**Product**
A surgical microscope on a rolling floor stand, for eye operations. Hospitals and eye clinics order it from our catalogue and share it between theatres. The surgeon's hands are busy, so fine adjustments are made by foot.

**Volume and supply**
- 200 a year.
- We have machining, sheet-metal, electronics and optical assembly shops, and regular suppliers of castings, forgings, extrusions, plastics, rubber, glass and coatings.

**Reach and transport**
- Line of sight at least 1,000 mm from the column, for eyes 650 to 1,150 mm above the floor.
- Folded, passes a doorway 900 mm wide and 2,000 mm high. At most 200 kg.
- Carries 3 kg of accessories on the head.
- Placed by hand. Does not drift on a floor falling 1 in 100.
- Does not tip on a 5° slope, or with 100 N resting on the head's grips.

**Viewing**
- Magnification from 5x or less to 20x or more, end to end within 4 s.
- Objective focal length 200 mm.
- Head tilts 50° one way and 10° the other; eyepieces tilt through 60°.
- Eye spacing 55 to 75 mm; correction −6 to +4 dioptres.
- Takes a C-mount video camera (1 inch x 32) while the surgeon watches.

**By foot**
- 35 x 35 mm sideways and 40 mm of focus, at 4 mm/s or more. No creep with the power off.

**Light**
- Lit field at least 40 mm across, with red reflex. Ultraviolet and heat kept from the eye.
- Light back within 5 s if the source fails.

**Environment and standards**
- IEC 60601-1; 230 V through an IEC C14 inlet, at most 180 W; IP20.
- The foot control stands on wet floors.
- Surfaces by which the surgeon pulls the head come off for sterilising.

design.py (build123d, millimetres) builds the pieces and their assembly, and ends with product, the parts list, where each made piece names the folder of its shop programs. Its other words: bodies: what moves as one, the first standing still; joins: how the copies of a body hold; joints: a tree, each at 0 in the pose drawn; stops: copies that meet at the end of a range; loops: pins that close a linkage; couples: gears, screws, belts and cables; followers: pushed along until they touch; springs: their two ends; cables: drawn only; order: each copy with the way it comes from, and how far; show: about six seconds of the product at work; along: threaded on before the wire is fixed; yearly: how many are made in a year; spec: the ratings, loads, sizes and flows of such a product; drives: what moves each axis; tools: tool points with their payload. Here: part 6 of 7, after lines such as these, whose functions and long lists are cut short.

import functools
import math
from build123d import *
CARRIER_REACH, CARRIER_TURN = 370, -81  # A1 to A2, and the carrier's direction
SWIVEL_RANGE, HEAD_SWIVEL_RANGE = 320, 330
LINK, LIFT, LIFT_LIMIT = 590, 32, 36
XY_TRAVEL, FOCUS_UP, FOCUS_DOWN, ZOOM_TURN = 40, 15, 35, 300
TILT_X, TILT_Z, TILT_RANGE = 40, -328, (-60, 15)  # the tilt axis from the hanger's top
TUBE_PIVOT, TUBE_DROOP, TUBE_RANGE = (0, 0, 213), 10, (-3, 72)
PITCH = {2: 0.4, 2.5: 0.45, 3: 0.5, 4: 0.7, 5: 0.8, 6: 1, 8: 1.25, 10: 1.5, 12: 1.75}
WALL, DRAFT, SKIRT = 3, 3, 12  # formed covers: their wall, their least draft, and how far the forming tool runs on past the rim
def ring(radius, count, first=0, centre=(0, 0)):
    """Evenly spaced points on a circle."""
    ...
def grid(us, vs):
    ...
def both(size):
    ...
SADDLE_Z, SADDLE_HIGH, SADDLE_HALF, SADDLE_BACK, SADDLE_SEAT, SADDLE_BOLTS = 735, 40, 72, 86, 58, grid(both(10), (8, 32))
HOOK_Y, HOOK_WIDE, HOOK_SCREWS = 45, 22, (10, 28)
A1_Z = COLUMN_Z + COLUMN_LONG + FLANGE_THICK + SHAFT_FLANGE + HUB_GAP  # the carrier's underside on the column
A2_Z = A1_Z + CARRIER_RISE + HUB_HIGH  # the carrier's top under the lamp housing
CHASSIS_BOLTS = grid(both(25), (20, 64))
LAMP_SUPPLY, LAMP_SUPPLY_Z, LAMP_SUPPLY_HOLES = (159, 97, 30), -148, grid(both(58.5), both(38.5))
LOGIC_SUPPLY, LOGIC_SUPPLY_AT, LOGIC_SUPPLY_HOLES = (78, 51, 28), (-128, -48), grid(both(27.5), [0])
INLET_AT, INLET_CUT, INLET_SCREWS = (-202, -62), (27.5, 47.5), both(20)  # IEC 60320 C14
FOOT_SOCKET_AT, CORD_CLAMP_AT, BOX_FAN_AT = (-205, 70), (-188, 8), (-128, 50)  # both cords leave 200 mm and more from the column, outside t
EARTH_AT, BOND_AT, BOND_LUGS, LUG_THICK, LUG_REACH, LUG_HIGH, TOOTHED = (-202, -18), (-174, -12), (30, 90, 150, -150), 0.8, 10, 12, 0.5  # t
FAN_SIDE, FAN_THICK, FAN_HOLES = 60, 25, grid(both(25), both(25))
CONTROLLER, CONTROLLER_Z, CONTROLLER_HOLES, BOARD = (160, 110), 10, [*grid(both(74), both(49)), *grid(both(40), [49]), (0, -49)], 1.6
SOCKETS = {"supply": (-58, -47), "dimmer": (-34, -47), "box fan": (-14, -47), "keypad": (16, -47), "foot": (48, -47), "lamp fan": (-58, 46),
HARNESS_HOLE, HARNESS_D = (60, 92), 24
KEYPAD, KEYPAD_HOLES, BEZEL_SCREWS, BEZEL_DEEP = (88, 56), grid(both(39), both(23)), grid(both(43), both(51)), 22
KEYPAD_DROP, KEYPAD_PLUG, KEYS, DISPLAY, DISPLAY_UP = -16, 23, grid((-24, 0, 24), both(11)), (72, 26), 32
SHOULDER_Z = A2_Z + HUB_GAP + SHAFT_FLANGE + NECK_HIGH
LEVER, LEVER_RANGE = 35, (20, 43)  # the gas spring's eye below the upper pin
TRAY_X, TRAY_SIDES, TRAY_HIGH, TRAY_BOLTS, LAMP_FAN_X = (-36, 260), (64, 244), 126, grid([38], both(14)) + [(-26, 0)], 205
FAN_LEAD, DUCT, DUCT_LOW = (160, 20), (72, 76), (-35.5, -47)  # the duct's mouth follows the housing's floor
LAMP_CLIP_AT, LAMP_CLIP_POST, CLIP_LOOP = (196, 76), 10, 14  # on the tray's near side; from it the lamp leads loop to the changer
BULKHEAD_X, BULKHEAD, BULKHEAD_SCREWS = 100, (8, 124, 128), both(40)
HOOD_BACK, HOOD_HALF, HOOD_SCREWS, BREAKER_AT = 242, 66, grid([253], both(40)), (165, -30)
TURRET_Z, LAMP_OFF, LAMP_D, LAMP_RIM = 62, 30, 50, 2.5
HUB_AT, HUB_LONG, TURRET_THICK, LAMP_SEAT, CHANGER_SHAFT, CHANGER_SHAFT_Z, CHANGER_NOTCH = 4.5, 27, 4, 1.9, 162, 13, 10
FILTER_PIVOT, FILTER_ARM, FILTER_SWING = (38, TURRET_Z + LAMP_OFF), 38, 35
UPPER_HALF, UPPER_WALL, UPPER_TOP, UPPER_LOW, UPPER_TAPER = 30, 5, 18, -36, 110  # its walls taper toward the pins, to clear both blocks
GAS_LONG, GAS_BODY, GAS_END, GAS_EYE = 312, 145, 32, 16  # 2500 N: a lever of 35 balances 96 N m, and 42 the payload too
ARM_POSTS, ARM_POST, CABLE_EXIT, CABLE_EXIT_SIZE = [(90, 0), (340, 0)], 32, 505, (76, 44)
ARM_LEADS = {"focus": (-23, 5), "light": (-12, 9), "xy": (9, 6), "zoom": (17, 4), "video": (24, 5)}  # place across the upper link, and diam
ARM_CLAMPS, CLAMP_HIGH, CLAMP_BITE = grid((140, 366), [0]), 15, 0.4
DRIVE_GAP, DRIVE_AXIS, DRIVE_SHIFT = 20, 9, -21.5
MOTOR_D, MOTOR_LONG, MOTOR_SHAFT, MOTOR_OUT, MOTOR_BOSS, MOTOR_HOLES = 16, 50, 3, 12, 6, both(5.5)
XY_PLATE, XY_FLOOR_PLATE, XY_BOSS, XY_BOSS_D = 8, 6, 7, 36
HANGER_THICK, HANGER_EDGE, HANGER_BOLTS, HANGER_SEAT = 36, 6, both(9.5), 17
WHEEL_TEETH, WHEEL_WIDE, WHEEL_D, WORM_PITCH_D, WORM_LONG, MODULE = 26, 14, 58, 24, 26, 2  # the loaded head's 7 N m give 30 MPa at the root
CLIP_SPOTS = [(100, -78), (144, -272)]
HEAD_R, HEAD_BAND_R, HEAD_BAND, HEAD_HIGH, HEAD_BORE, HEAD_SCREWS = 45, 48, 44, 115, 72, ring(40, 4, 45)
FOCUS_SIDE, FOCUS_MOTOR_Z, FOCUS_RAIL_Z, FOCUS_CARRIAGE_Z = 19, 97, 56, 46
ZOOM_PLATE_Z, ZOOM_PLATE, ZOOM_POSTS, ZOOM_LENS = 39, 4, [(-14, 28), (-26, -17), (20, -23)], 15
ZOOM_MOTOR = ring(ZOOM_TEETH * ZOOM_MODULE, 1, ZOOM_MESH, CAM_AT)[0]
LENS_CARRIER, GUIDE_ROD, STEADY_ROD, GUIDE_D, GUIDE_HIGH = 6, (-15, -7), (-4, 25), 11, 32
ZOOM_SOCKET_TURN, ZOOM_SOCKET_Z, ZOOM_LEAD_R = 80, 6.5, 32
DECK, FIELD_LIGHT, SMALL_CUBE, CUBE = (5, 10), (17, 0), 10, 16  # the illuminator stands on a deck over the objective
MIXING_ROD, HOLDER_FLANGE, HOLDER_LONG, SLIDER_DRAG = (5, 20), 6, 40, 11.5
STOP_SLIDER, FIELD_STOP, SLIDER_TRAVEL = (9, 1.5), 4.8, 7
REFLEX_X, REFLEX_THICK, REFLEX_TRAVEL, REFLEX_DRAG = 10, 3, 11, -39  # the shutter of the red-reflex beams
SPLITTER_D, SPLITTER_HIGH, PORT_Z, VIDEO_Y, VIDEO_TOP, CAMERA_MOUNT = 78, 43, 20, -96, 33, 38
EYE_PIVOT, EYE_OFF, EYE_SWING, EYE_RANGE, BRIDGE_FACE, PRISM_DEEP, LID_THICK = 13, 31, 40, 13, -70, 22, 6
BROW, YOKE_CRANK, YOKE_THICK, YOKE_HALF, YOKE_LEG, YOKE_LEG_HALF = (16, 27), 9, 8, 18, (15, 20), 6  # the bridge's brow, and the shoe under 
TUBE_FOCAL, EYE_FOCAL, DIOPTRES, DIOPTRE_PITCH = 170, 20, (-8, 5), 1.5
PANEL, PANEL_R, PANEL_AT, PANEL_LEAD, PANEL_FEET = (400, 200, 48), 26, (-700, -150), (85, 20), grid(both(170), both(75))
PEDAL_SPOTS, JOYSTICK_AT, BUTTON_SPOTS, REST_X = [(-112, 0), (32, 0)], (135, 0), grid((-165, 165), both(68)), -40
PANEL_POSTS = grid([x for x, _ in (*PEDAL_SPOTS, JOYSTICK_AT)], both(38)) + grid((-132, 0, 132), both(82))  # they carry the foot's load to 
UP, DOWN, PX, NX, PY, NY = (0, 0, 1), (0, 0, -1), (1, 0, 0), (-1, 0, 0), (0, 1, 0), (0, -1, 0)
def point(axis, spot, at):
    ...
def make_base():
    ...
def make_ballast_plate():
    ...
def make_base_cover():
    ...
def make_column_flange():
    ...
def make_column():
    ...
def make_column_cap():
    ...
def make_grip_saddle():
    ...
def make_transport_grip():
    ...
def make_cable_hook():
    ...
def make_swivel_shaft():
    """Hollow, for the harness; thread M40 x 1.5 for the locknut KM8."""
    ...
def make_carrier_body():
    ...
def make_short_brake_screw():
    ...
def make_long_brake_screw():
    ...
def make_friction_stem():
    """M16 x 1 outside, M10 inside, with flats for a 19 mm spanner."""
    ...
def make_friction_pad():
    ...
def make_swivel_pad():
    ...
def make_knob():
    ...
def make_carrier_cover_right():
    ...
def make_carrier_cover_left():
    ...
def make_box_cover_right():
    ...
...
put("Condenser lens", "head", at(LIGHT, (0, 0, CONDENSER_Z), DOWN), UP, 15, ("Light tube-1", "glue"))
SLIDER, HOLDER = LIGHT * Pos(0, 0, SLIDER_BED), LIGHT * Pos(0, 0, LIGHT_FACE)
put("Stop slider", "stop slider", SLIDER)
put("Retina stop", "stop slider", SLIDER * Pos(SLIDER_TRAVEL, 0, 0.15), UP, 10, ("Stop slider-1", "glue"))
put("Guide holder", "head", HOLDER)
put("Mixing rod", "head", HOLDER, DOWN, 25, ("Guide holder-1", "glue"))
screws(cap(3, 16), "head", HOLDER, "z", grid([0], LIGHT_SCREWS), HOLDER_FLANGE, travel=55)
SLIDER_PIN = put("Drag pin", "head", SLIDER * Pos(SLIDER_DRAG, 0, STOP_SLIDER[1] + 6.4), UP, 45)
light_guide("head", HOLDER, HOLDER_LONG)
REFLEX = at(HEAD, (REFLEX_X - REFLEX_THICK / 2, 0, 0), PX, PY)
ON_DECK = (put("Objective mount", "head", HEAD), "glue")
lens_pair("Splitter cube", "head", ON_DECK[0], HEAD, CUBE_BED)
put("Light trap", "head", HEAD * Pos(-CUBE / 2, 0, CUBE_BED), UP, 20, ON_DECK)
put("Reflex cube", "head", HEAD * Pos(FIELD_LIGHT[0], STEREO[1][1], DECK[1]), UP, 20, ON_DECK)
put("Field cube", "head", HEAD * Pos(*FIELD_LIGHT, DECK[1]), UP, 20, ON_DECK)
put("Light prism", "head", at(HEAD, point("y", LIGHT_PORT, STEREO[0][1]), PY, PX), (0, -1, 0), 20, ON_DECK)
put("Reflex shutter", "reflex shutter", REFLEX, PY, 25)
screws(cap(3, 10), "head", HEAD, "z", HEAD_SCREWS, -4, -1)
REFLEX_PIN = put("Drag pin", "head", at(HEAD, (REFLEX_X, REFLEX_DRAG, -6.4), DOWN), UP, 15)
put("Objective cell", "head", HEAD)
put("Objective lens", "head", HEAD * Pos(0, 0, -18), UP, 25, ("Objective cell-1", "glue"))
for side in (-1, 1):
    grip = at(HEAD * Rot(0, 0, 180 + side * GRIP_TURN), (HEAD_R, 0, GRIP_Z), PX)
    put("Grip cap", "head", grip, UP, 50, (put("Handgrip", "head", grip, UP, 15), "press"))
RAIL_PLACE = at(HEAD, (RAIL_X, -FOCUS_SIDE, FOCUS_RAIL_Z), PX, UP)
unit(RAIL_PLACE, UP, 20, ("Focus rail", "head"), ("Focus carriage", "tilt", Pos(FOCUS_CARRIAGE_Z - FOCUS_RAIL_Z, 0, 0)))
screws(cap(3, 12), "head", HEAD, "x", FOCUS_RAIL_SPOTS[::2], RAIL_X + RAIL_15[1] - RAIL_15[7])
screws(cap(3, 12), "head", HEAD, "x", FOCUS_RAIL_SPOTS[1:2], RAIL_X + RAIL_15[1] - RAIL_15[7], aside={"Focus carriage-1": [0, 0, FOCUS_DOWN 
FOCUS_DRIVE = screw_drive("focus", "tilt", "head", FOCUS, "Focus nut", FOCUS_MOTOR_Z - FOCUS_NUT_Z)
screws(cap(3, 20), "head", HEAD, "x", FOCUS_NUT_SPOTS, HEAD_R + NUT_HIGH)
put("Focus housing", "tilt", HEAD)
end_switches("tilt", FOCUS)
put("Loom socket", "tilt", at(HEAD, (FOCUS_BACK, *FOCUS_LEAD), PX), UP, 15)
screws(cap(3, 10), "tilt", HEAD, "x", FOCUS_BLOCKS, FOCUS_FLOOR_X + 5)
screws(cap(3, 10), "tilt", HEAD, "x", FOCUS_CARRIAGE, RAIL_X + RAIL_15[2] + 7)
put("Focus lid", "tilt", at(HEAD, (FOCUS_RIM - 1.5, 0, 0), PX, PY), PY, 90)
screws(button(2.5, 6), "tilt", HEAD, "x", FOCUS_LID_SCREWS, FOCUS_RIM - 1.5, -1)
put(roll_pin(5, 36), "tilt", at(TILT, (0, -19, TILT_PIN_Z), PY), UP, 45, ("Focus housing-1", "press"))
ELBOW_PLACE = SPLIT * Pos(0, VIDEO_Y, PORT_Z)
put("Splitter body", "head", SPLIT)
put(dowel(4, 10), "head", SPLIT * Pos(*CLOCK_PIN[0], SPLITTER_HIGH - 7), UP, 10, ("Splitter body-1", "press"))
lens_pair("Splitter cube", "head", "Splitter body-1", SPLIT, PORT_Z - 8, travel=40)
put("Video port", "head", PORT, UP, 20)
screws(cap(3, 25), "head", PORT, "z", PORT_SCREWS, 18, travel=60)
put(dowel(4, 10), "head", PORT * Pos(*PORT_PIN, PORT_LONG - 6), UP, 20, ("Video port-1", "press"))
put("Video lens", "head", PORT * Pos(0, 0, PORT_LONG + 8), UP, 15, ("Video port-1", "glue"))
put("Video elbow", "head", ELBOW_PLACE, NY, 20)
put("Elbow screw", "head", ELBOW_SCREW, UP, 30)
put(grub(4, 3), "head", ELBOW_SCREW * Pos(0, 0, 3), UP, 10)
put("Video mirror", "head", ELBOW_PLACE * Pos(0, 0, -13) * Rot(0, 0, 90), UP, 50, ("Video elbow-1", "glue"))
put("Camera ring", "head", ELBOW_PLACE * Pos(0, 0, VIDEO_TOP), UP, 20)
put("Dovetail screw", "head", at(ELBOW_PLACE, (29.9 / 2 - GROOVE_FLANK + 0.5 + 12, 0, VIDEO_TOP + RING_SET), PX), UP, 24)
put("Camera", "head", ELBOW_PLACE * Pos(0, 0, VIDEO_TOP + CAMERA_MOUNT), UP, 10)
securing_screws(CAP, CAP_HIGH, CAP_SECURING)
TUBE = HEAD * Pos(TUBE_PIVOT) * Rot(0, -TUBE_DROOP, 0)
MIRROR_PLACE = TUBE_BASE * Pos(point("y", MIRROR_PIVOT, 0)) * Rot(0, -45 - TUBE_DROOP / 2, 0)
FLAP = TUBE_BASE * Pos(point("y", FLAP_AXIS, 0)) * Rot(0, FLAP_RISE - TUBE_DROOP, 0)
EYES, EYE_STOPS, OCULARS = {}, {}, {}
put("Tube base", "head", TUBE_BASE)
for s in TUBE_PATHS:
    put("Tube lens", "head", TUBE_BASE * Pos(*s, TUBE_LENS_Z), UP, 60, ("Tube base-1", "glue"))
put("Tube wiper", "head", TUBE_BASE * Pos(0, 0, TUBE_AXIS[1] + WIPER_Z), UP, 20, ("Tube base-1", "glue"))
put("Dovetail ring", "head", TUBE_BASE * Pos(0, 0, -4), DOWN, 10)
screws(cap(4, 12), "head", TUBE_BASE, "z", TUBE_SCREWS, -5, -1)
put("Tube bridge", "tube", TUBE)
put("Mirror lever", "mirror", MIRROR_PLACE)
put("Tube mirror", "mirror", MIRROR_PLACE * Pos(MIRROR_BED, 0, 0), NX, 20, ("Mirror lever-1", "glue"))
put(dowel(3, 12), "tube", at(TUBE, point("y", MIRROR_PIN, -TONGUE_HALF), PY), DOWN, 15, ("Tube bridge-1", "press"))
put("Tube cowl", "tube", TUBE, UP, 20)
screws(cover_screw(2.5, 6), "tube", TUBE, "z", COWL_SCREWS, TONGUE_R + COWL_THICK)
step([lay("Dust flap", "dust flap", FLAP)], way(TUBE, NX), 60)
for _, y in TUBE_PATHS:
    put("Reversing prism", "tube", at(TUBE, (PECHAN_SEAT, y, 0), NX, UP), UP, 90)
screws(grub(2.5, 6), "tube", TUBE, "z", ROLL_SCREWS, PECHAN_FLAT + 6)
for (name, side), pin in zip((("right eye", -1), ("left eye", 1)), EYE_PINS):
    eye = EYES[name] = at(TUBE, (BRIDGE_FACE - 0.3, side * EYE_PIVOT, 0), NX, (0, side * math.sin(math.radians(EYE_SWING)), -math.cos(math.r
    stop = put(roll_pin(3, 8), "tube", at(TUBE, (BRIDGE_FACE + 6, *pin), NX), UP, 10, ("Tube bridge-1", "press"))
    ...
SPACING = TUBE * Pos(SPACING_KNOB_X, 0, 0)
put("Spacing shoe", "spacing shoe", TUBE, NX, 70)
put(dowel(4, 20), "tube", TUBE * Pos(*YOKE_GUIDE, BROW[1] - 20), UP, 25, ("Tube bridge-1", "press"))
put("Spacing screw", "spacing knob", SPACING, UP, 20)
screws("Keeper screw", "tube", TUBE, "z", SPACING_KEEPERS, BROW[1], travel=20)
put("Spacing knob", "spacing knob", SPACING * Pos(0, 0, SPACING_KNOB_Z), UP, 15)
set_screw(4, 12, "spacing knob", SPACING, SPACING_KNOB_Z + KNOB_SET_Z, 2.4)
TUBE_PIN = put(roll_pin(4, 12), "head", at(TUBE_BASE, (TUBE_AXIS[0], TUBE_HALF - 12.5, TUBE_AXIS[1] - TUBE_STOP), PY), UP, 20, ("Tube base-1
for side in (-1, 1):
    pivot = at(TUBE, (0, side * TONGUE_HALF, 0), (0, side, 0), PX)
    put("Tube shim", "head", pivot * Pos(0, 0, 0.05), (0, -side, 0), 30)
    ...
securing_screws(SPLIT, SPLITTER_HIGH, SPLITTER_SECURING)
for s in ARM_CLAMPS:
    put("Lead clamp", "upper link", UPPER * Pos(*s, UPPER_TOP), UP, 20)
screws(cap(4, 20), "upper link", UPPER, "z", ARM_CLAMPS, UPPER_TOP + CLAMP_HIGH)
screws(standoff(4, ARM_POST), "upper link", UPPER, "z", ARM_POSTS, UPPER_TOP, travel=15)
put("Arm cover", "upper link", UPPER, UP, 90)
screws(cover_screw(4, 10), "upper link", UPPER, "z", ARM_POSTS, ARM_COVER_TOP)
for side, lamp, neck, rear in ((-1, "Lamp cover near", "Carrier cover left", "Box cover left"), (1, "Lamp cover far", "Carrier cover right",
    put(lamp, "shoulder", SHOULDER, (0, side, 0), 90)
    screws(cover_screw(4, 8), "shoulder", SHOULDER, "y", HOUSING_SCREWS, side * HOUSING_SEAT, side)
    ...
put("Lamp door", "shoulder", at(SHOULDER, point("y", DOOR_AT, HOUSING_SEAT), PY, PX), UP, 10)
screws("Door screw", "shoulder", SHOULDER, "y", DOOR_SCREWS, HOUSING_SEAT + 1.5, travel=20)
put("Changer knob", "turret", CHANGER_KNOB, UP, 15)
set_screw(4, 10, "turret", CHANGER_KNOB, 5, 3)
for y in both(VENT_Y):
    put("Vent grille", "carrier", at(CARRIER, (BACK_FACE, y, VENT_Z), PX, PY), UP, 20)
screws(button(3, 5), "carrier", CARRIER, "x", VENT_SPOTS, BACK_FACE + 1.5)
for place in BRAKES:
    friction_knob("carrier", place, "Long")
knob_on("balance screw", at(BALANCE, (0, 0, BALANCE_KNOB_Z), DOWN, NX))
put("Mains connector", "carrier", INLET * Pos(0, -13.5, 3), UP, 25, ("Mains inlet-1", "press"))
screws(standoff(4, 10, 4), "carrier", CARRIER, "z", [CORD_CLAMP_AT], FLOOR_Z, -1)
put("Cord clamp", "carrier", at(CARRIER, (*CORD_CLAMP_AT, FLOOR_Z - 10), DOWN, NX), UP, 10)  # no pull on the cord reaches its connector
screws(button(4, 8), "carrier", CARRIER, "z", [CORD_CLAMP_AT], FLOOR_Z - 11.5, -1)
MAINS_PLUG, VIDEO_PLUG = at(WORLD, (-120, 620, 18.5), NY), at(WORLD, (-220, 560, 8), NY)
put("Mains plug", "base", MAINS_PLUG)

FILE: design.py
put("Video plug", "base", VIDEO_PLUG)

# Foot panel
PEDALS = Pos(*PANEL_AT, 6) * Rot(0, 0, -90)
begin()
put("Foot panel", "base", PEDALS)
put("Cable gland", "base", PEDALS * PANEL_GLAND, UP, 15)
put("Panel nut M16", "base", PEDALS * PANEL_GLAND * Pos(0, 0, -WALL - 4), DOWN, 15)
screws("Panel post", "base", PEDALS, "z", PANEL_POSTS, PANEL[2] - WALL, -1, 50)
screws(sealing_screw(4, 10), "base", PEDALS, "z", PANEL_POSTS, PANEL[2])
for name, d, spots in (("Rocker pedal", 30, PEDAL_SPOTS), ("Joystick", 30, [JOYSTICK_AT]), ("Foot button", 22, BUTTON_SPOTS)):
    for s in spots:
        put(name, "base", PEDALS * Pos(*s, PANEL[2]), UP, 40)
        put(f"Panel nut M{d}", "base", PEDALS * Pos(*s, PANEL[2] - WALL - 4), DOWN, 45)
put("Footrest", "base", PEDALS * Pos(REST_X, 0, PANEL[2]), UP, 10)
screws(sealing_screw(4, 12), "base", PEDALS, "z", grid([REST_X], both(60)), PANEL[2] - WALL, -1)
begin()
put("Panel sole", "base", PEDALS * Pos(0, 0, -3))
put("Panel gasket", "base", PEDALS, UP, 10, ("Panel sole-1", "glue"))
for s in PANEL_FEET:
    put("Panel foot", "base", PEDALS * Pos(*s, -3), DOWN, 10, ("Panel sole-1", "glue"))
finish("sole", WORLD, DOWN, 20)
screws(sealing_screw(4, 10), "base", PEDALS, "z", PANEL_POSTS, -3, -1)
finish("foot panel", WORLD, UP, 50)


# ---- Joints ----
def joint(name, kind, on, moves, frame, axis, span=None, **more):
    return {"name": name, "type": kind, "on": on, "moves": moves, "at": spot(frame, 0, 0, 0), "axis": way(frame, axis), **({"range": list(span)} if span else {}), **more}


def about(middle, whole):
    return (middle - whole / 2, middle + whole / 2)


LIFT_SPAN = about(-LIFT, 2 * LIFT_LIMIT)
A1_SPAN, A2_SPAN, A4_SPAN = about(-90 - CARRIER_TURN, SWIVEL_RANGE), about(180 + CARRIER_TURN, SWIVEL_RANGE), about(0, HEAD_SWIVEL_RANGE)
BALANCE_SPAN = (LEVER - LEVER_RANGE[1], LEVER - LEVER_RANGE[0])
DIOPTRE_SPAN = [360 * z / DIOPTRE_PITCH for z in DIOPTRE_TRAVEL]
JOINTS = [
    joint("carrier swivel", "hinge", "base", "carrier", CARRIER, UP, A1_SPAN, holds_by=[A1_PAD, "Swivel shaft-1"]),
    joint("arm swivel", "hinge", "carrier", "shoulder", SHOULDER * Pos(0, 0, A2_Z - SHOULDER_Z), UP, A2_SPAN, holds_by=[A2_PAD, "Swivel shaft-2"]),
    joint("lift", "hinge", "shoulder", "lower link", LOWER, NY, LIFT_SPAN, holds_by=[LIFT_PAD, "Upper link-1"]),
    joint("upper link pivot", "hinge", "shoulder", "upper link", UPPER, NY),
    joint("tip pivot", "hinge", "lower link", "tip", LOWER * Pos(LINK, 0, 0), NY),
    joint("balance knob", "hinge", "shoulder", "balance screw", BALANCE, UP, [-360 * z / PITCH[10] for z in BALANCE_SPAN[::-1]]),
    joint("balance", "slide", "shoulder", "anchor", ANCHOR, UP, BALANCE_SPAN),
    joint("spring pivot", "hinge", "anchor", "spring tube", ANCHOR, PY),
    joint("spring stroke", "slide", "spring tube", "spring rod", SPRING, PX, (GAS_LONG - 100 - SPRING_WAY.length, GAS_LONG - SPRING_WAY.length)),
    joint("head swivel", "hinge", "tip", "coupling", TIP, UP, A4_SPAN, holds_by=[A4_PAD, "Head shaft-1"]),
    joint("x", "slide", "coupling", "x slide", MIDDLE, PX, about(0, XY_TRAVEL)),
    joint("x screw", "hinge", "coupling", "x screw", X_DRIVE["axis"], UP),
    joint("y", "slide", "x slide", "y slide", MIDDLE * Pos(0, 0, -XY_PLATE - DRIVE_GAP), PY, about(0, XY_TRAVEL)),
    joint("y screw", "hinge", "x slide", "y screw", Y_DRIVE["axis"], UP),
    joint("tilt knob", "hinge", "y slide", "worm", WORM, UP, [WHEEL_TEETH * a for a in TILT_RANGE]),
    joint("tilt", "hinge", "y slide", "tilt", TILT, UP, TILT_RANGE),
    joint("focus", "slide", "tilt", "head", RAIL_PLACE, PX, (-FOCUS_DOWN, FOCUS_UP)),
    joint("focus screw", "hinge", "tilt", "focus screw", FOCUS_DRIVE["axis"], UP),
    joint("zoom", "hinge", "head", "zoom cam", ZOOM_AXIS * Pos(0, 0, ZOOM_PLATE_Z), UP, about(0, ZOOM_TURN)),
    *[joint(name, "slide", "head", name, HEAD * Pos(GUIDE_ROD[0], (1 - 2 * k) * GUIDE_ROD[1], z), UP, sorted(zoom_heights(end)[k] - z for end in about(0, ZOOM_TURN))) for k, (name, z) in enumerate((("variator", VARIATOR_Z), ("compensator", COMPENSATOR_Z)))],
    joint("zoom motor", "hinge", "head", "zoom motor", PLATE * Pos(*ZOOM_MOTOR), UP),
    joint("retina stop", "slide", "head", "stop slider", SLIDER, NX, (0, SLIDER_TRAVEL), holds_by=[SLIDER_PIN, "Stop slider-1"]),
    joint("red reflex", "slide", "head", "reflex shutter", REFLEX * Pos(REFLEX_DRAG, DECK[0], REFLEX_THICK / 2), PX, (0, REFLEX_TRAVEL), holds_by=[REFLEX_PIN, "Reflex shutter-1"]),
    joint("tube tilt", "hinge", "head", "tube", TUBE, PY, TUBE_RANGE, holds_by=["Friction washer-3", "Tube base-1"]),
    joint("tube mirror", "hinge", "head", "mirror", MIRROR_PLACE, PY),
    joint("dust flap", "hinge", "head", "dust flap", FLAP, PY),
    joint("spacing knob", "hinge", "tube", "spacing knob", SPACING * Pos(0, 0, BROW[1]), UP, both(360 * YOKE_TRAVEL / PITCH[6])),
    joint("eye spacing", "slide", "tube", "spacing shoe", TUBE * Pos(*YOKE_GUIDE, BROW[0]), UP, both(YOKE_TRAVEL)),
    *[joint(name, "hinge", "tube", name, eye, UP, both(EYE_RANGE)) for name, eye in EYES.items()],
    *[joint(f"{name} dioptre", "screw", name, f"{name} dioptre", place, UP, DIOPTRE_SPAN, pitch=DIOPTRE_PITCH, holds_by=[pin, focusing]) for name, (place, _, focusing, pin) in OCULARS.items()],
    joint("lamp change", "hinge", "shoulder", "turret", TURRET, UP, (0, 180), holds_by=[CHANGER_DETENT, "Lamp bulkhead-1"]),
    joint("filter", "hinge", "shoulder", "filter", FILTER, UP, (0, FILTER_SWING)),
    *[joint(f"castor {k}", "hinge", "base", f"castor {k}", place, UP) for k, place in enumerate(CASTORS, 1)],
    *[joint(f"wheel {k}", "hinge", f"castor {k}", f"wheel {k}", place * Pos(point("y", CASTOR_AXLE, 0)), PY) for k, place in enumerate(CASTORS, 1)],
]


def stops(name, span, low, high=None):
    return [{"joint": name, "at": span[0], "between": low}, {"joint": name, "at": span[1], "between": high or low}]


STOPS = [
    *stops("carrier swivel", A1_SPAN, [A1_PIN, "Carrier body-1"]),
    *stops("arm swivel", A2_SPAN, [A2_PIN, "Carrier body-1"]),
    *stops("lift", LIFT_SPAN, ["Stop block-1", "Upper link-1"], ["Stop block-2", "Upper link-1"]),
    *stops("balance", BALANCE_SPAN, ["Spring anchor-1", "Shoulder block-1"]),
    *stops("head swivel", A4_SPAN, [A4_PIN, "Tip block-1"]),
    *[s for name, d in (("x", X_DRIVE), ("y", Y_DRIVE)) for s in stops(name, about(0, XY_TRAVEL), [d["nut"], d["screw"]], [d["nut"], d["block"]])],
    *stops("focus", (-FOCUS_DOWN, FOCUS_UP), [FOCUS_DRIVE["nut"], FOCUS_DRIVE["block"]], [FOCUS_DRIVE["nut"], FOCUS_DRIVE["screw"]]),
    *stops("zoom", about(0, ZOOM_TURN), [ZOOM_PIN, "Zoom plate-1"]),
    *stops("retina stop", (0, SLIDER_TRAVEL), ["Stop slider-1", "Light tube-1"]),
    *stops("red reflex", (0, REFLEX_TRAVEL), ["Reflex shutter-1", "Head body-1"]),
    *stops("tilt", TILT_RANGE, *[[pin, "Focus housing-1"] for pin in TILT_PINS]),
    *stops("lamp change", (0, 180), *[[pin, HUB_PIN] for pin in TURRET_PINS[::-1]]),
    *stops("filter", (0, FILTER_SWING), *[[pin, "Filter arm-1"] for pin in FILTER_PINS]),
    *stops("tube tilt", TUBE_RANGE, [TUBE_PIN, "Tube bridge-1"]),
    *[s for name, pair in EYE_STOPS.items() for s in stops(name, both(EYE_RANGE), pair)],
    *[s for name, (_, barrel, focusing, pin) in OCULARS.items() for s in stops(f"{name} dioptre", DIOPTRE_SPAN, [focusing, barrel], [focusing, pin])],
]

COUPLES = [
    {"follows": "balance", "drive": "balance knob", "ratio": -PITCH[10] / 360, "between": ["Spring anchor-1", "Balance screw-1"]},
    {"follows": "tilt", "drive": "tilt knob", "ratio": 1 / WHEEL_TEETH, "between": ["Worm wheel-1", "Worm-1"]},
    *[{"follows": f"{name} screw", "drive": name, "ratio": sign * 360 / PITCH[6], "between": [d["screw"], d["nut"]]} for name, d, sign in (("x", X_DRIVE, -1), ("y", Y_DRIVE, -1), ("focus", FOCUS_DRIVE, 1))],
    {"follows": "eye spacing", "drive": "spacing knob", "ratio": -PITCH[6] / 360, "between": ["Spacing shoe-1", "Spacing screw-1"]},
    {"follows": "zoom motor", "drive": "zoom", "ratio": -1, "between": ["Zoom gear-2", "Zoom gear-1"]},
]

# A gearmotor gives 0.1 N m at 300 rpm; through a screw of 1 mm pitch at 25 % that is 150 N at 5 mm/s.
DRIVES = [
    *[{"joint": name, "by": motor, "rated": 150, "peak": 220, "speed": 5} for name, motor in (("x", X_DRIVE["motor"]), ("y", Y_DRIVE["motor"]), ("focus", FOCUS_DRIVE["motor"]))],
    {"joint": "zoom", "by": ZOOM_DRIVE, "rated": 0.22, "peak": 0.3, "speed": 90},  # the cam takes 0.09 N m against both springs
    *[{"joint": name, "by": motor, "rated": 0.1, "peak": 0.15, "speed": 360} for name, motor in (("lamp change", TURRET_MOTOR), ("filter", FILTER_MOTOR))],
]

# ---- Cables ----
# Mains 230 V, 1 A: cord, inlet with switch and fuses, then live, neutral and earth to both supplies; the inlet's tabs take fully insulated receptacles. The mains earth has a stud of its own, and supplies, carrier and shoulder are bonded to a second.
# Lamp rail 12 V, 8.3 A, from the lamp supply: its common wire runs through the thermal breaker to both lamps, and it switches the return of the lamp in use.
# Logic rail 12 V, 2.1 A, from the logic supply to the controller (J1), which makes 5 V for its processor, the encoders, keypad and display.
#   X and Y gearmotors (0.45 A each), their encoders and four end switches: bridge U3, J11, XY lead.
#   Focus gearmotor, encoder and two end switches: bridge U4, J10, focus lead. Zoom gearmotor and encoder: bridge U4, J9, zoom lead.
#   The end switches run on 12 V and only sink the processor's own 5 V pull-ups; each opens at its end, as a broken lead does.
#   Lamp changer and filter gearmotors and encoders: bridge U5, J7 and J8. Fans (0.15 A each): J3 and J6. Lamp dimming and choice: J2, where the supply also reports a dead lamp, so that the changer brings in the spare.
#   Keypad and display: J4. Foot panel: J5. A drive runs only while its pedal or key is held; the mains switch cuts all of them.
# The camera takes 12 V from the video recorder through its own lead.
CABLES = []
SHEATH, WIRES = "#c4c4c0 rubber", {"live": "brown plastic", "neutral": "blue plastic", "earth": "green-yellow plastic", "plus": "red plastic", "minus": "black plastic", "lamp plus": "red PTFE", "lamp minus": "black PTFE"}


def cable(d, finish, *legs, bend=0):
    """A cable through corners, leg by leg as (body, frame, corner, ...), with round bends."""
    corners = [(body, (frame * Pos(*c)).position) for body, frame, *spots in legs for c in spots]
    ways = [b[1] - a[1] for a, b in zip(corners, corners[1:])]
    runs = [0, *[(bend or 3.6 * d) * math.tan(math.radians(a.get_angle(b)) / 2) for a, b in zip(ways, ways[1:])], 0]
    room = [min(1, 0.98 * w.length / max(a + b, 1e-6)) for w, a, b in zip(ways, runs, runs[1:])]
    marks = [(*corners[0], ways[0])]
    for k in range(1, len(ways)):
        (body, corner), run = corners[k], runs[k] * min(room[k - 1], room[k])
        for mark in ((body, corner - ways[k - 1].normalized() * run, ways[k - 1]), (body, corner + ways[k].normalized() * run, ways[k])):
            if (mark[1] - marks[-1][1]).length > d / 2:
                marks.append(mark)
    marks[len(marks) - ((corners[-1][1] - marks[-1][1]).length < d / 2):] = [(*corners[-1], ways[-1])]
    CABLES.append({"d": d, "finish": finish, "through": [[body, [round(v, 2) for v in p], [round(v, 4) for v in w.normalized()]] for body, p, w in marks]})


def carrier(*corners):
    return ("carrier", CARRIER, *corners)


def socket(name, out):
    """From a socket of the controller, straight out into the box."""
    u, v = SOCKETS[name]
    return [(BACK - 12 - BOARD - 0.5, -u, CONTROLLER_Z + v), (BACK - 12 - out, -u, CONTROLLER_Z + v)]


def lamp_terminal(k, out):
    z = LAMP_SUPPLY_Z + LAMP_SUPPLY[0] / 2 - 7
    return [(BACK - 18, 8 * k, z), (BACK - 18 - out, 8 * k, z)]


def logic_terminal(k, up):
    x, y = LOGIC_SUPPLY_AT[0] - 8 * k, LOGIC_SUPPLY_AT[1] + LOGIC_SUPPLY[0] / 2 - 7
    return [(x, y, FLOOR + 18), (x, y, FLOOR + 18 + up)]


def inlet_terminal(x, y, up):
    return [(INLET_AT[0] + x, INLET_AT[1] + y, FLOOR_Z + 28), (INLET_AT[0] + x, INLET_AT[1] + y, FLOOR_Z + 28 + up)]


def earth_stud(turn, up):
    """From the lug that points that way."""
    stud, k = (BOND_AT, BOND_LUGS.index(turn)) if turn in BOND_LUGS else (EARTH_AT, 0)
    x, y = ring(LUG_REACH, 1, turn, stud)[0]
    return [(x, y, FLOOR + TOOTHED + LUG_THICK * k + LUG_HIGH), (x, y, FLOOR + up)]


# In the box
for core, x, k in (("live", 7, -3), ("neutral", -7, -2)):
    cable(2.4, WIRES[core], carrier(*inlet_terminal(x, 4, 70), *lamp_terminal(k, 42 - x)[::-1]))
    cable(2.4, WIRES[core], carrier(*inlet_terminal(x, -8, 30 + x), *logic_terminal(k + 1, 38 + x)[::-1]))
cable(2.4, WIRES["earth"], carrier(*inlet_terminal(0, 16, 20), *earth_stud(-90, 46)[::-1]))
cable(2.4, WIRES["earth"], carrier(*earth_stud(30, 120), *lamp_terminal(-1, 40)[::-1]))
cable(2.4, WIRES["earth"], carrier(*earth_stud(150, 70), *logic_terminal(0, 52)[::-1]))
cable(2.4, WIRES["earth"], carrier(*earth_stud(-150, 189), (BACK - 3, -18, -57), (BACK - 3, CHASSIS_BOLTS[0][0], CHASSIS_BOLTS[0][1] - 5)))
for core, k, y in (("plus", 1, 2.5), ("minus", 2, -2.5)):
    cable(2, WIRES[core], carrier(*logic_terminal(k, 110), *[(c[0], c[1] + y, c[2]) for c in socket("supply", 70 + 8 * k)[::-1]]))
cable(3, SHEATH, carrier(*socket("dimmer", 30), (BACK - 50, 18, -56), *lamp_terminal(3, 24)[::-1]))
for core, k in (("plus", -1), ("minus", 1)):
    x, y = BOX_FAN_AT[0], BOX_FAN_AT[1] - 22 + k
    cable(1.4, WIRES[core], carrier(*[(c[0], c[1] + k, c[2]) for c in socket("box fan", 80)], (x - 48, y, -150), (x - 48, y, FLOOR + 14), (x - FAN_SIDE / 2, y, FLOOR + 14)), bend=11)
cable(4, SHEATH, carrier(*socket("keypad", 60)), ("carrier", BEZEL, (0, KEYPAD_DROP + KEYPAD_PLUG, -50), (0, KEYPAD_DROP + KEYPAD_PLUG, 9.5)))
cable(1, SHEATH, ("carrier", BEZEL, (20, KEYPAD_DROP + KEYPAD_PLUG, 10 + BOARD), (20, DISPLAY_UP - 12, 13), (20, DISPLAY_UP - 4, BEZEL_DEEP - 6)))
cable(5, SHEATH, carrier(*socket("foot", 40), (-104, -40, -110), (*FOOT_SOCKET_AT, -170), (*FOOT_SOCKET_AT, FLOOR_Z + 14)))


def harness(place):
    """From the box along the carrier and up the hollow shaft of A2: one lead in the middle, eight round it, and the earth wire between two of them."""
    a, b = ring(8 if place % 1 else 6.6, 1, 45 * place)[0] if place is not None else (0, 0)
    y, z = HARNESS_HOLE
    return [carrier((-135, y + b, z + a), (10, y + b, z + a), (150, 56 + b, 122 + a), (268, 50 + b, 168 + a), (318, 37 + b, 156 + a), (CARRIER_REACH - 30, 4 + b, 141.5 + a), (CARRIER_REACH - a, b, 141.5 + a), (CARRIER_REACH - a, b, 200)),
            ("shoulder", Pos(0, 0, SHOULDER_Z - A1_Z) * CARRIER, (CARRIER_REACH - a, b, 62))]


def shoulder(*corners):
    return ("shoulder", SHOULDER, *corners)


def from_socket(name):
    return carrier(*socket(name, 100))


# In the lamp housing
LAMP_BACK, CHANGER_Z = BULKHEAD_X + HUB_AT + HUB_LONG + LAMP_SEAT + 46, BULKHEAD_Z + TURRET_Z
BREAKER_TABS = [(BREAKER_AT[0] + x, BREAKER_AT[1] - 7, HOOD_Z - 8) for x in both(4)]


def to_changer(turn, y, z):
    """Through the clamp, and in a loop to the upper lamp, which swings down on the clamp's side."""
    across, high = ring(1.7, 1, turn, (CLIP_FOOT_Y + 5.2, LAMP_CLIP_AT[1] + CLIP_LOOP))[0]
    return [shoulder((LAMP_CLIP_AT[0] - 20, across, high), (LAMP_CLIP_AT[0] + 28, across, high)), ("turret", SHOULDER, (LAMP_BACK + 42, y, CHANGER_Z + LAMP_OFF + z))]

def past_changer(k):
    """Through the bulkhead and along the tray's near side."""
    return shoulder((50, -42 + 4 * k, 55), (112, -42 + 4 * k, 55), (124, -64 + 4 * k, 40), (152, -64 + 4 * k, 40))


def from_lamp_supply(k):
    return carrier(*lamp_terminal(k, 90 + 5 * k), (-168 - 5 * k, 8 * k, -44), (-170 - 5 * k, 50 + 5 * k, 40))


cable(3, WIRES["lamp plus"], from_lamp_supply(0), *harness(5), past_changer(0), shoulder((BREAKER_TABS[0][0], -62, BREAKER_TABS[0][2]), BREAKER_TABS[0]))
cable(3, WIRES["lamp plus"], shoulder(BREAKER_TABS[1], (BREAKER_TABS[1][0], -56, BREAKER_TABS[1][2])), *to_changer(90, 3.5, 3), ("turret", SHOULDER, (LAMP_BACK, 3.5, CHANGER_Z + LAMP_OFF + 3)))
cable(3, WIRES["lamp plus"], ("turret", SHOULDER, *[(LAMP_BACK + x, y, CHANGER_Z + side * (LAMP_OFF - 3)) for x, y, side in ((0, 5, 1), (14, 9, 1), (14, 9, -1), (0, 5, -1))]))
cable(2.4, WIRES["earth"], carrier(*earth_stud(90, 150), (-190, 44, 40)), *harness(1.5), shoulder((*TRAY_BOLTS[1], 62), (*TRAY_BOLTS[1], BULKHEAD_Z + 6)))
cable(3, WIRES["lamp minus"], from_lamp_supply(1), *harness(1), past_changer(1), *to_changer(210, -3.5, 0), ("turret", SHOULDER, (LAMP_BACK, -3.5, CHANGER_Z + LAMP_OFF)))
cable(3, WIRES["lamp minus"], from_lamp_supply(2), *harness(2), past_changer(2), *to_changer(330, -8, -5), ("turret", SHOULDER, (LAMP_BACK + 14, -8, CHANGER_Z + LAMP_OFF - 5), (LAMP_BACK + 14, -8, CHANGER_Z - LAMP_OFF), (LAMP_BACK, -5, CHANGER_Z - LAMP_OFF)))
cable(4, SHEATH, from_socket("lamp fan"), *harness(3), shoulder((50, 38, 48), (112, 38, 48), (128, 48, 38), (FAN_LEAD[0], 40, 46), (*FAN_LEAD, 40), (*FAN_LEAD, 12), (LAMP_FAN_X - FAN_SIDE / 2, FAN_LEAD[1], 12)))
for name, place, (y, z) in (("turret", 4, (0, TURRET_Z)), ("filter", 0, FILTER_PIVOT)):
    cable(4, SHEATH, from_socket(name), *harness(place), shoulder((16, y, BULKHEAD_Z + z), (BULKHEAD_X - MOTOR_LONG, y, BULKHEAD_Z + z)))


def along_arm(name, out, rise=0):
    """Beside the shoulder's post, through both clamps on the upper link and out through the cover's slot."""
    y, d = ARM_LEADS[name]
    beside, z = math.copysign(33, y), UPPER_TOP + d / 2
    return ("upper link", UPPER, (-46 - rise, beside, -4), (-14 - rise / 2, beside, 27 + rise), (50, y, 28 + rise / 2), *[(x + dx, y, z) for (x, _), leads in zip(ARM_CLAMPS, ((-30, -10), (10, 25))) for dx in leads], (CABLE_EXIT - 40, out, 29))


def over_tip(y, *corners):
    """The loop that lets the head swivel."""
    return ("tip", TIP, (190, y, 104), (117, y, 159), (37, y, 176), *corners)


def hanger(*corners):
    return ("y slide", HANGER, *corners)


def through_clip(k, x, lead=22):
    """Straight down through a clip of the hanger, x from its screw."""
    (u, z), y = CLIP_SPOTS[k], HANGER_THICK / 2 + 6.5 - HANGER_THICK * (k > 0)
    return [(u + x, y, z + lead), (u + x, y, z - lead)]


# Over the arm
cable(6, SHEATH, from_socket("xy"), *harness(None), shoulder((-22, 0, 104), (-50, -33, 106)), along_arm("xy", 3), over_tip(-3, (-30, 20, 150), (-62, 110, 90)), ("coupling", XY_PLUG, (0, -60, 75), (0, 0, 62), (0, 0, 20)))
cable(5, "#8a8c8e rubber", from_socket("focus"), *harness(6), shoulder((-24, 30, 104)), along_arm("focus", -16, 7), over_tip(16, (10, 70, 130), (60, 112, 0)), hanger((110, 70, -10), *through_clip(0, 26), (190, 27, -150), (250, 20, -196), (180, -8, -208), *through_clip(1, 26, 16), (156, -6, -320), (176, 0, -368), (96, 22, -368)), ("tilt", HEAD, (FOCUS_BACK + 52, *FOCUS_LEAD), (FOCUS_BACK + 20, *FOCUS_LEAD)))
cable(4, SHEATH, from_socket("zoom"), *harness(7), shoulder((-30, -26, 96)), along_arm("zoom", 10, 7), over_tip(-10, (0, 50, 138), (44, 112, 0)), hanger((96, 70, -10), *through_clip(0, 21), (162, 26, -185), *through_clip(1, 21, 26), (140, 60, -352), (50, 150, -340)), ("head", ZOOM_SOCKET, (0, 0, 62), (0, 0, 20)))
cable(9, SHEATH, ("shoulder", SOCKET, (0, 0, 42), (0, 0, 70)), shoulder((-36, 33, 74)), along_arm("light", -8), over_tip(8, (-36, 30, 130), (-10, 120, 40)), hanger((60, 100, 10), *through_clip(0, 14, 26), (150, 28, -182), *through_clip(1, 14, 30), (136, 110, -396)), ("head", HOLDER, (0, 80, HOLDER_LONG + 90), (0, 0, HOLDER_LONG + 76), (0, 0, HOLDER_LONG + 24)), bend=50)

# In the XY coupling, the focus housing and the zoom, from their sockets
XY_IN = ("coupling", XY_PLUG, (0, 0, -9), (0, 0, -19))
cable(2, SHEATH, XY_IN, ("coupling", COUPLING, (-74, 54, -19), (-84, 38, -19), (-84, 17, -19), (-66, 17, -17), (-66, 8, -17)))
cable(2, SHEATH, XY_IN, ("coupling", COUPLING, (-74, 54, -14), (-84, 36, -13), (-84, -12, -13), (-64, -23, -12), (-14, -23, -12), (-4, -18.5, -12)))
cable(2, SHEATH, ("coupling", COUPLING, (3, -18.5, -12), (12, -23, -12), (36, -23, -12), (45, -18.5, -12)))
cable(2, SHEATH, XY_IN, ("coupling", COUPLING, (-76, 56, -25), (-86, 30, -32), (-86, -30, -32), (-72, -56, -32)), ("x slide", COUPLING, (-44, -66, -32), (-28, -66, -32), (-18, -66, -45), (-8, -66, -45)))
cable(2, SHEATH, XY_IN, ("x slide", COUPLING, (-26, 60, -22), (28, 66, -22), (28, 60, -40), (18.5, 50, -40)))
cable(2, SHEATH, ("x slide", COUPLING, (18.5, 43, -40), (23, 34, -40), (23, 10, -40), (18.5, 1, -40)))
FOCUS_IN = ("tilt", HEAD, (FOCUS_BACK - 9, *FOCUS_LEAD), (54, *FOCUS_LEAD))
cable(2, SHEATH, FOCUS_IN, ("tilt", HEAD, (56, FOCUS_SIDE - 7.5, 142)))
cable(2, SHEATH, FOCUS_IN, ("tilt", HEAD, (54, -5, 122), (56, -4, 86), (59, 1, 79)))
cable(2, SHEATH, ("tilt", HEAD, (61, 4.5, 69), (61, 4.5, 37)))
cable(1.4, SHEATH, ("head", ZOOM_SOCKET, (0, 0, -7), (0, 0, -13), (-24, 0, -13)), ("head", HEAD, (*ring(7.5, 1, 130, ZOOM_MOTOR)[0], HEAD_HIGH + ZOOM_SOCKET_Z - 24)))


def coil(xs):
    """Loops that hang over a hook."""
    top = SADDLE_Z + 57
    return ("base", WORLD, *[c for k, x in enumerate(xs) for c in ((x, HOOK_Y + 34, top + 7), (x, HOOK_Y - 34, top + 7), (1.5 * x, HOOK_Y - 90, top - 230 - 16 * k), (1.5 * x, HOOK_Y + 90, top - 230 - 16 * k))])


# Leads outside
CAMERA = ELBOW_PLACE * Pos(0, 0, VIDEO_TOP + CAMERA_MOUNT)
VIDEO_BOW = -215  # beside the coupling the camera's lead bows out to the near side: its slack for the full tilt
cable(5, "black rubber", ("head", CAMERA, (30, 0, 96), (66, -12, 110)), ("coupling", COUPLING, (36, VIDEO_BOW, -130), (32, VIDEO_BOW, 10)), ("tip", TIP, (-8, -66, 50), (-12, -30, 130)), ("tip", TIP, *over_tip(-17)[:1:-1]), ("upper link", UPPER, *along_arm("video", 17, 12)[:3:-1], (-8, 33, 40), (-42, 36, 8)),
      shoulder((-92, -45, 84), (-126, -45, 48), (-156, -45, 38), (-134, -45, -8), (-154, -35, -84)), ("base", WORLD, (-96, -330, 1374), (-98, -250, 1266), (-80, -150, 1119), (-62, -60, 962), (-80, -30, 700), (-92, 100, 690)), coil([-86]), ("base", WORLD, (-200, 250, 300), (-220, 420, 8)), ("base", VIDEO_PLUG, (0, 0, 44)), bend=40)
cable(8, "black rubber", ("carrier", INLET, (0, -43.5, 16), (0, -120, 16), (-6, -126, 150), (-6, -126, 460)), ("base", WORLD, (-110, 130, 500)), coil([-98, -110]), ("base", WORLD, (-130, 280, 300), (-120, 440, 18.5)), ("base", MAINS_PLUG, (0, 0, 62)), bend=40)
cable(6.8, "black rubber", carrier((*FOOT_SOCKET_AT, FLOOR_Z - 26), (*FOOT_SOCKET_AT, FLOOR_Z - 480)), ("base", WORLD, (130, 130, 500)), coil([88, 99, 110]), ("base", WORLD, (150, 330, 300), (60, 480, 3.4), (-450, 450, 3.4), (-450, -100, 3.4)), ("base", PEDALS * PANEL_GLAND, (0, 0, 110), (0, 0, -60)), ("base", PEDALS, (JOYSTICK_AT[0] - 13, 7.5, 22)), bend=40)
for (x0, y0), (x1, y1), (r0, r1) in [(JOYSTICK_AT, PEDAL_SPOTS[1], (15, 15)), (*PEDAL_SPOTS, (15, 15)), *[(JOYSTICK_AT if s[0] > 0 else PEDAL_SPOTS[0], s, (15, 11)) for s in BUTTON_SPOTS]]:
    toward = Vector(x1 - x0, y1 - y0).normalized()
    cable(3, SHEATH, ("base", PEDALS, Vector(x0, y0, 26) + toward * r0, Vector(x1, y1, 26) - toward * r1))

def copies(name, make=None):
    piece = (make or SHAPES[name])()
    return [place * piece for place in PLACES[name]]


if __name__ == "__main__":
    assembly = Compound(children=[
        *copies("Base", make_base),  # Base
        *copies("Castor head"),  # Castor head
        *copies("Castor fork"),  # Castor fork
        *copies("Castor wheel"),  # Castor wheel
        *copies("Ballast plate", make_ballast_plate),  # Ballast plate
        *copies("Cap screw M12x60"),  # Cap screw M12x60
        *copies("Column", make_column),  # Column
        *copies("Column flange", make_column_flange),  # Column flange
        *copies("Column cap", make_column_cap),  # Column cap
        *copies("Cap screw M10x35"),  # Cap screw M10x35
        *copies("Base cover", make_base_cover),  # Base cover
        *copies("Cover screw M4x10"),  # Cover screw M4x10
        *copies("Grip saddle", make_grip_saddle),  # Grip saddle
        *copies("Cap screw M5x20"),  # Cap screw M5x20
        *copies("Transport grip", make_transport_grip),  # Transport grip
        *copies("Set screw M6x6"),  # Set screw M6x6
        *copies("Cable hook", make_cable_hook),  # Cable hook
        *copies("Cap screw M5x16"),  # Cap screw M5x16
        *copies("Swivel shaft", make_swivel_shaft),  # Swivel shaft
        *copies("Cap screw M8x25"),  # Cap screw M8x25
        *copies("Hardened pin 8x28"),  # Hardened pin 8x28
        *copies("Taper bearing cup"),  # Taper bearing cup
        *copies("Taper bearing cone"),  # Taper bearing cone
        *copies("Carrier body", make_carrier_body),  # Carrier body
        *copies("Locknut"),  # Locknut
        *copies("Swivel pad", make_swivel_pad),  # Swivel pad
        *copies("Friction stem", make_friction_stem),  # Friction stem
        *copies("Disc springs"),  # Disc springs
        *copies("Set screw M6x12"),  # Set screw M6x12
        *copies("Chassis", make_chassis),  # Chassis
        *copies("Clinch post M3x14"),  # Clinch post M3x14
        *copies("Clinch nut M3"),  # Clinch nut M3
        *copies("Clinch nut M4"),  # Clinch nut M4
        *copies("Earth stud"),  # Earth stud
        *copies("Lamp supply"),  # Lamp supply
        *copies("Button screw M3x4"),  # Button screw M3x4
        *copies("Logic supply"),  # Logic supply
        *copies("Mains inlet"),  # Mains inlet
        *copies("Button screw M3x8"),  # Button screw M3x8
        *copies("Toothed washer"),  # Toothed washer
        *copies("Ring lug"),  # Ring lug
        *copies("Earth nut"),  # Earth nut
        *copies("Foot socket"),  # Foot socket
        *copies("Panel nut M16"),  # Panel nut M16
        *copies("Fan"),  # Fan
        *copies("Cap screw M4x30"),  # Cap screw M4x30
        *copies("Harness grommet"),  # Harness grommet
        *copies("Keypad stay", make_keypad_stay),  # Keypad stay
        *copies("Button screw M4x10"),  # Button screw M4x10
        *copies("Cap screw M6x12"),  # Cap screw M6x12
        *copies("Controller board", make_controller_board),  # Controller board
        *copies("Button screw M3x6"),  # Button screw M3x6
        *copies("Keypad bracket", make_keypad_bracket),  # Keypad bracket
        *copies("Clinch post M3x12"),  # Clinch post M3x12
        *copies("Button screw M4x6"),  # Button screw M4x6
        *copies("Keypad board", make_keypad_board),  # Keypad board
        *copies("Key"),  # Key
        *copies("Keypad bezel", make_keypad_bezel),  # Keypad bezel
        *copies("Display"),  # Display
        *copies("Cap screw M3x12"),  # Cap screw M3x12
        *copies("Shoulder block", make_shoulder_block),  # Shoulder block
        *copies("Bush 12x14x12"),  # Bush 12x14x12
        *copies("Balance bush"),  # Balance bush
        *copies("Shoulder neck", make_shoulder_neck),  # Shoulder neck
        *copies("Cap screw M8x70"),  # Cap screw M8x70
        *copies("Spring anchor", make_spring_anchor),  # Spring anchor
        *copies("Gas spring tube"),  # Gas spring tube
        *copies("Gas spring rod"),  # Gas spring rod
        *copies("Dowel 10x22"),  # Dowel 10x22
        *copies("Spring spacer", make_spring_spacer),  # Spring spacer
        *copies("Thrust bearing seat"),  # Thrust bearing seat
        *copies("Thrust bearing cage"),  # Thrust bearing cage
        *copies("Balance screw", make_balance_screw),  # Balance screw
        *copies("Balance nut"),  # Balance nut
        *copies("Upper link", make_upper_link),  # Upper link
        *copies("Short pin", make_short_pin),  # Short pin
        *copies("E-clip"),  # E-clip
        *copies("Tip block", make_tip_block),  # Tip block
        *copies("Bush 25x28x16.5"),  # Bush 25x28x16.5
        *copies("Lower link", make_lower_link),  # Lower link
        *copies("Stop block", make_stop_block),  # Stop block
        *copies("Stop sleeve"),  # Stop sleeve
        *copies("Stop knob"),  # Stop knob
        *copies("Button screw M6x16"),  # Button screw M6x16
        *copies("Brake sleeve", make_brake_sleeve),  # Brake sleeve
        *copies("Roll pin 3x8"),  # Roll pin 3x8
        *copies("Friction washer"),  # Friction washer
        *copies("Long pin", make_long_pin),  # Long pin
        *copies("Spring pin", make_spring_pin),  # Spring pin
        *copies("Hole plug"),  # Hole plug
        *copies("Draw bolt", make_draw_bolt),  # Draw bolt
        *copies("Roll pin 3x16"),  # Roll pin 3x16
        *copies("Tube springs"),  # Tube springs
        *copies("Brake nut", make_brake_nut),  # Brake nut
        *copies("Knob", make_knob),  # Knob
        *copies("Roll pin 3x40"),  # Roll pin 3x40
        *copies("Lamp bulkhead", make_lamp_bulkhead),  # Lamp bulkhead
        *copies("Roll pin 4x24"),  # Roll pin 4x24
        *copies("Roll pin 4x12"),  # Roll pin 4x12
        *copies("Gearmotor"),  # Gearmotor
        *copies("Gearmotor shaft"),  # Gearmotor shaft
        *copies("Cap screw M2x5"),  # Cap screw M2x5
        *copies("Fibre socket", make_fibre_socket),  # Fibre socket
        *copies("UV filter"),  # UV filter
        *copies("Heat filter"),  # Heat filter
        *copies("Light guide end"),  # Light guide end
        *copies("Set screw M4x6"),  # Set screw M4x6
        *copies("Filter arm", make_filter_arm),  # Filter arm
        *copies("Set screw M2.5x4"),  # Set screw M2.5x4
        *copies("Blue filter"),  # Blue filter
        *copies("Turret hub", make_turret_hub),  # Turret hub
        *copies("Changer shaft", make_changer_shaft),  # Changer shaft
        *copies("Roll pin 3x24"),  # Roll pin 3x24
        *copies("Set screw M2.5x3"),  # Set screw M2.5x3
        *copies("Lamp turret", make_lamp_turret),  # Lamp turret
        *copies("Cap screw M2.5x8"),  # Cap screw M2.5x8
        *copies("Ball plunger"),  # Ball plunger
        *copies("Lamp"),  # Lamp
        *copies("Lamp keeper", make_lamp_keeper),  # Lamp keeper
        *copies("Button screw M3x5"),  # Button screw M3x5
        *copies("Lamp tray", make_lamp_tray),  # Lamp tray
        *copies("Standoff M4x10"),  # Standoff M4x10
        *copies("Lamp cable clamp"),  # Lamp cable clamp
        *copies("Button screw M4x8"),  # Button screw M4x8
        *copies("Fan grommet"),  # Fan grommet
        *copies("Air duct", make_air_duct),  # Air duct
        *copies("Cap screw M4x35"),  # Cap screw M4x35
        *copies("Lamp hood", make_lamp_hood),  # Lamp hood
        *copies("Thermal breaker"),  # Thermal breaker
        *copies("Changer bearing"),  # Changer bearing
        *copies("Panel nut M12"),  # Panel nut M12
        *copies("Bottom plate", make_bottom_plate),  # Bottom plate
        *copies("Slide rail"),  # Slide rail
        *copies("Slide carriage"),  # Slide carriage
        *copies("Cap screw M3x8"),  # Cap screw M3x8
        *copies("Motor block", make_motor_block),  # Motor block
        *copies("Lead screw", make_lead_screw),  # Lead screw
        *copies("Set screw M3x3"),  # Set screw M3x3
        *copies("Slide nut", make_slide_nut),  # Slide nut
        *copies("Bearing block", make_bearing_block),  # Bearing block
        *copies("Bearing 624 outer ring"),  # Bearing 624 outer ring
        *copies("Bearing 624 inner ring"),  # Bearing 624 inner ring
        *copies("Keeper screw"),  # Keeper screw
        *copies("Lead screw nut"),  # Lead screw nut
        *copies("Cap screw M3x20"),  # Cap screw M3x20
        *copies("Middle plate", make_middle_plate),  # Middle plate
        *copies("End switch"),  # End switch
        *copies("Cap screw M2.5x14"),  # Cap screw M2.5x14
        *copies("Cap screw M3x6"),  # Cap screw M3x6
        *copies("Cap screw M3x10"),  # Cap screw M3x10
        *copies("Top plate", make_top_plate),  # Top plate
        *copies("Head shaft", make_head_shaft),  # Head shaft
        *copies("Roll pin 5x12"),  # Roll pin 5x12
        *copies("Standoff M4x56"),  # Standoff M4x56
        *copies("XY cover", make_xy_cover),  # XY cover
        *copies("Loom socket"),  # Loom socket
        *copies("Cover screw M4x8"),  # Cover screw M4x8
        *copies("XY floor", make_xy_floor),  # XY floor
        *copies("Securing nut", make_securing_nut),  # Securing nut
        *copies("Set screw M4x8"),  # Set screw M4x8
        *copies("Tip cover", make_tip_cover),  # Tip cover
        *copies("Cover screw M4x14"),  # Cover screw M4x14
        *copies("Friction pad", make_friction_pad),  # Friction pad
        *copies("Dowel 12x10"),  # Dowel 12x10
        *copies("Short brake screw", make_short_brake_screw),  # Short brake screw
        *copies("XY shutter", make_xy_shutter),  # XY shutter
        *copies("Upper hanger", make_upper_hanger),  # Upper hanger
        *copies("Cap screw M8x30"),  # Cap screw M8x30
        *copies("Dowel 6x20"),  # Dowel 6x20
        *copies("Lower hanger", make_lower_hanger),  # Lower hanger
        *copies("Hardened pin 6x32"),  # Hardened pin 6x32
        *copies("Bush 10x12x10"),  # Bush 10x12x10
        *copies("Bearing 6002 outer ring"),  # Bearing 6002 outer ring
        *copies("Bearing 6002 inner ring"),  # Bearing 6002 inner ring
        *copies("Tilt shaft", make_tilt_shaft),  # Tilt shaft
        *copies("Tilt key"),  # Tilt key
        *copies("Worm wheel"),  # Worm wheel
        *copies("Tilt shim"),  # Tilt shim
        *copies("Hub cap", make_hub_cap),  # Hub cap
        *copies("Cover screw M3x10"),  # Cover screw M3x10
        *copies("Worm", make_worm),  # Worm
        *copies("Worm bush", make_worm_bush),  # Worm bush
        *copies("Cap screw M10x40"),  # Cap screw M10x40
        *copies("Cable clip"),  # Cable clip
        *copies("Tilt spacer", make_tilt_spacer),  # Tilt spacer
        *copies("Zoom plate", make_zoom_plate),  # Zoom plate
        *copies("Lens cell", make_lens_cell),  # Lens cell
        *copies("Zoom lens"),  # Zoom lens
        *copies("Lens mount", make_lens_mount),  # Lens mount
        *copies("Cap screw M2x6"),  # Cap screw M2x6
        *copies("Bush 3x4.5x5"),  # Bush 3x4.5x5
        *copies("Zoom gearmotor"),  # Zoom gearmotor
        *copies("Zoom gearmotor shaft"),  # Zoom gearmotor shaft
        *copies("Dowel 4x75"),  # Dowel 4x75
        *copies("Zoom spring", make_zoom_spring),  # Zoom spring
        *copies("Variator", make_variator),  # Variator
        *copies("Guide sleeve", make_guide_sleeve),  # Guide sleeve
        *copies("Variator lens"),  # Variator lens
        *copies("Dowel 3x12"),  # Dowel 3x12
        *copies("Cam shaft", make_cam_shaft),  # Cam shaft
        *copies("Zoom cam", make_zoom_cam),  # Zoom cam
        *copies("Roll pin 2x24"),  # Roll pin 2x24
        *copies("Compensator", make_compensator),  # Compensator
        *copies("Compensator lens"),  # Compensator lens
        *copies("Zoom gear", make_zoom_gear),  # Zoom gear
        *copies("Roll pin 2x10"),  # Roll pin 2x10
        *copies("Head cap", make_head_cap),  # Head cap
        *copies("Rear lens"),  # Rear lens
        *copies("Dowel 4x10"),  # Dowel 4x10
        *copies("Zoom socket"),  # Zoom socket
        *copies("Standoff M3x68"),  # Standoff M3x68
        *copies("Button screw M3x10"),  # Button screw M3x10
        *copies("Head body", make_head_body),  # Head body
        *copies("Light tube", make_light_tube),  # Light tube
        *copies("Condenser lens"),  # Condenser lens
        *copies("Stop slider", make_stop_slider),  # Stop slider
        *copies("Retina stop"),  # Retina stop
        *copies("Guide holder", make_guide_holder),  # Guide holder
        *copies("Mixing rod"),  # Mixing rod
        *copies("Cap screw M3x16"),  # Cap screw M3x16
        *copies("Drag pin"),  # Drag pin
        *copies("Objective mount", make_objective_mount),  # Objective mount
        *copies("Splitter cube"),  # Splitter cube
        *copies("Light trap"),  # Light trap
        *copies("Reflex cube"),  # Reflex cube
        *copies("Field cube"),  # Field cube
        *copies("Light prism"),  # Light prism
        *copies("Reflex shutter", make_reflex_shutter),  # Reflex shutter
        *copies("Objective cell", make_objective_cell),  # Objective cell
        *copies("Objective lens"),  # Objective lens
        *copies("Handgrip", make_handgrip),  # Handgrip
        *copies("Grip cap", make_grip_cap),  # Grip cap
        *copies("Focus rail"),  # Focus rail
        *copies("Focus carriage"),  # Focus carriage
        *copies("Focus nut", make_focus_nut),  # Focus nut
        *copies("Focus housing", make_focus_housing),  # Focus housing
        *copies("Focus lid", make_focus_lid),  # Focus lid
        *copies("Button screw M2.5x6"),  # Button screw M2.5x6
        *copies("Roll pin 5x36"),  # Roll pin 5x36
        *copies("Splitter body", make_splitter_body),  # Splitter body
        *copies("Video port", make_video_port),  # Video port
        *copies("Cap screw M3x25"),  # Cap screw M3x25
        *copies("Video lens"),  # Video lens
        *copies("Video elbow", make_video_elbow),  # Video elbow
        *copies("Elbow screw"),  # Elbow screw
        *copies("Set screw M4x3"),  # Set screw M4x3
        *copies("Video mirror"),  # Video mirror
        *copies("Camera ring", make_camera_ring),  # Camera ring
        *copies("Dovetail screw"),  # Dovetail screw
        *copies("Camera"),  # Camera
        *copies("Securing screw"),  # Securing screw
        *copies("Tube base", make_tube_base),  # Tube base
        *copies("Tube lens"),  # Tube lens
        *copies("Tube wiper", make_tube_wiper),  # Tube wiper
        *copies("Dovetail ring", make_dovetail_ring),  # Dovetail ring
        *copies("Cap screw M4x12"),  # Cap screw M4x12
        *copies("Tube bridge", make_tube_bridge),  # Tube bridge
        *copies("Mirror lever", make_mirror_lever),  # Mirror lever
        *copies("Tube mirror"),  # Tube mirror
        *copies("Tube cowl", make_tube_cowl),  # Tube cowl
        *copies("Cover screw M2.5x6"),  # Cover screw M2.5x6
        *copies("Dust flap", make_dust_flap),  # Dust flap
        *copies("Reversing prism"),  # Reversing prism
        *copies("Set screw M2.5x6"),  # Set screw M2.5x6
        *copies("Prism housing", make_prism_housing),  # Prism housing
        *copies("Rhomboid prism"),  # Rhomboid prism
        *copies("Prism lid", make_prism_lid),  # Prism lid
        *copies("Cap screw M2.5x6"),  # Cap screw M2.5x6
        *copies("Dowel 3x10"),  # Dowel 3x10
        *copies("Eyepiece", make_eyepiece),  # Eyepiece
        *copies("Dioptre ring", make_dioptre_ring),  # Dioptre ring
        *copies("Eye lens"),  # Eye lens
        *copies("Eyecup", make_eyecup),  # Eyecup
        *copies("Set screw M3x6"),  # Set screw M3x6
        *copies("Spacing shoe", make_spacing_shoe),  # Spacing shoe
        *copies("Dowel 4x20"),  # Dowel 4x20
        *copies("Spacing screw", make_spacing_screw),  # Spacing screw
        *copies("Spacing knob", make_spacing_knob),  # Spacing knob
        *copies("Set screw M4x12"),  # Set screw M4x12
        *copies("Tube shim"),  # Tube shim
        *copies("Tube pivot", make_tube_pivot),  # Tube pivot
        *copies("Dowel 3x24"),  # Dowel 3x24
        *copies("Dowel 3x16"),  # Dowel 3x16
        *copies("Key washer", make_key_washer),  # Key washer
        *copies("Tube nut"),  # Tube nut
        *copies("Lead clamp", make_lead_clamp),  # Lead clamp
        *copies("Cap screw M4x20"),  # Cap screw M4x20
        *copies("Standoff M4x32"),  # Standoff M4x32
        *copies("Arm cover", make_arm_cover),  # Arm cover
        *copies("Lamp cover near", make_lamp_cover_near),  # Lamp cover near
        *copies("Standoff M4x50"),  # Standoff M4x50
        *copies("Standoff M4x8"),  # Standoff M4x8
        *copies("Carrier cover left", make_carrier_cover_left),  # Carrier cover left
        *copies("Box cover left", make_box_cover_left),  # Box cover left
        *copies("Lamp cover far", make_lamp_cover_far),  # Lamp cover far
        *copies("Carrier cover right", make_carrier_cover_right),  # Carrier cover right
        *copies("Box cover right", make_box_cover_right),  # Box cover right
        *copies("Lamp door", make_lamp_door),  # Lamp door
        *copies("Door screw"),  # Door screw
        *copies("Changer knob"),  # Changer knob
        *copies("Set screw M4x10"),  # Set screw M4x10
        *copies("Vent grille", make_vent_grille),  # Vent grille
        *copies("Long brake screw", make_long_brake_screw),  # Long brake screw
        *copies("Mains connector"),  # Mains connector
        *copies("Cord clamp"),  # Cord clamp
        *copies("Mains plug"),  # Mains plug
        *copies("Video plug"),  # Video plug
        *copies("Foot panel", make_foot_panel),  # Foot panel
        *copies("Cable gland"),  # Cable gland
        *copies("Panel post"),  # Panel post
        *copies("Sealing screw M4x10"),  # Sealing screw M4x10
        *copies("Rocker pedal"),  # Rocker pedal
        *copies("Panel nut M30"),  # Panel nut M30
        *copies("Joystick"),  # Joystick
        *copies("Foot button"),  # Foot button
        *copies("Panel nut M22"),  # Panel nut M22
        *copies("Footrest", make_footrest),  # Footrest
        *copies("Sealing screw M4x12"),  # Sealing screw M4x12
        *copies("Panel sole", make_panel_sole),  # Panel sole
        *copies("Panel gasket", make_panel_gasket),  # Panel gasket
        *copies("Panel foot"),  # Panel foot
    ])
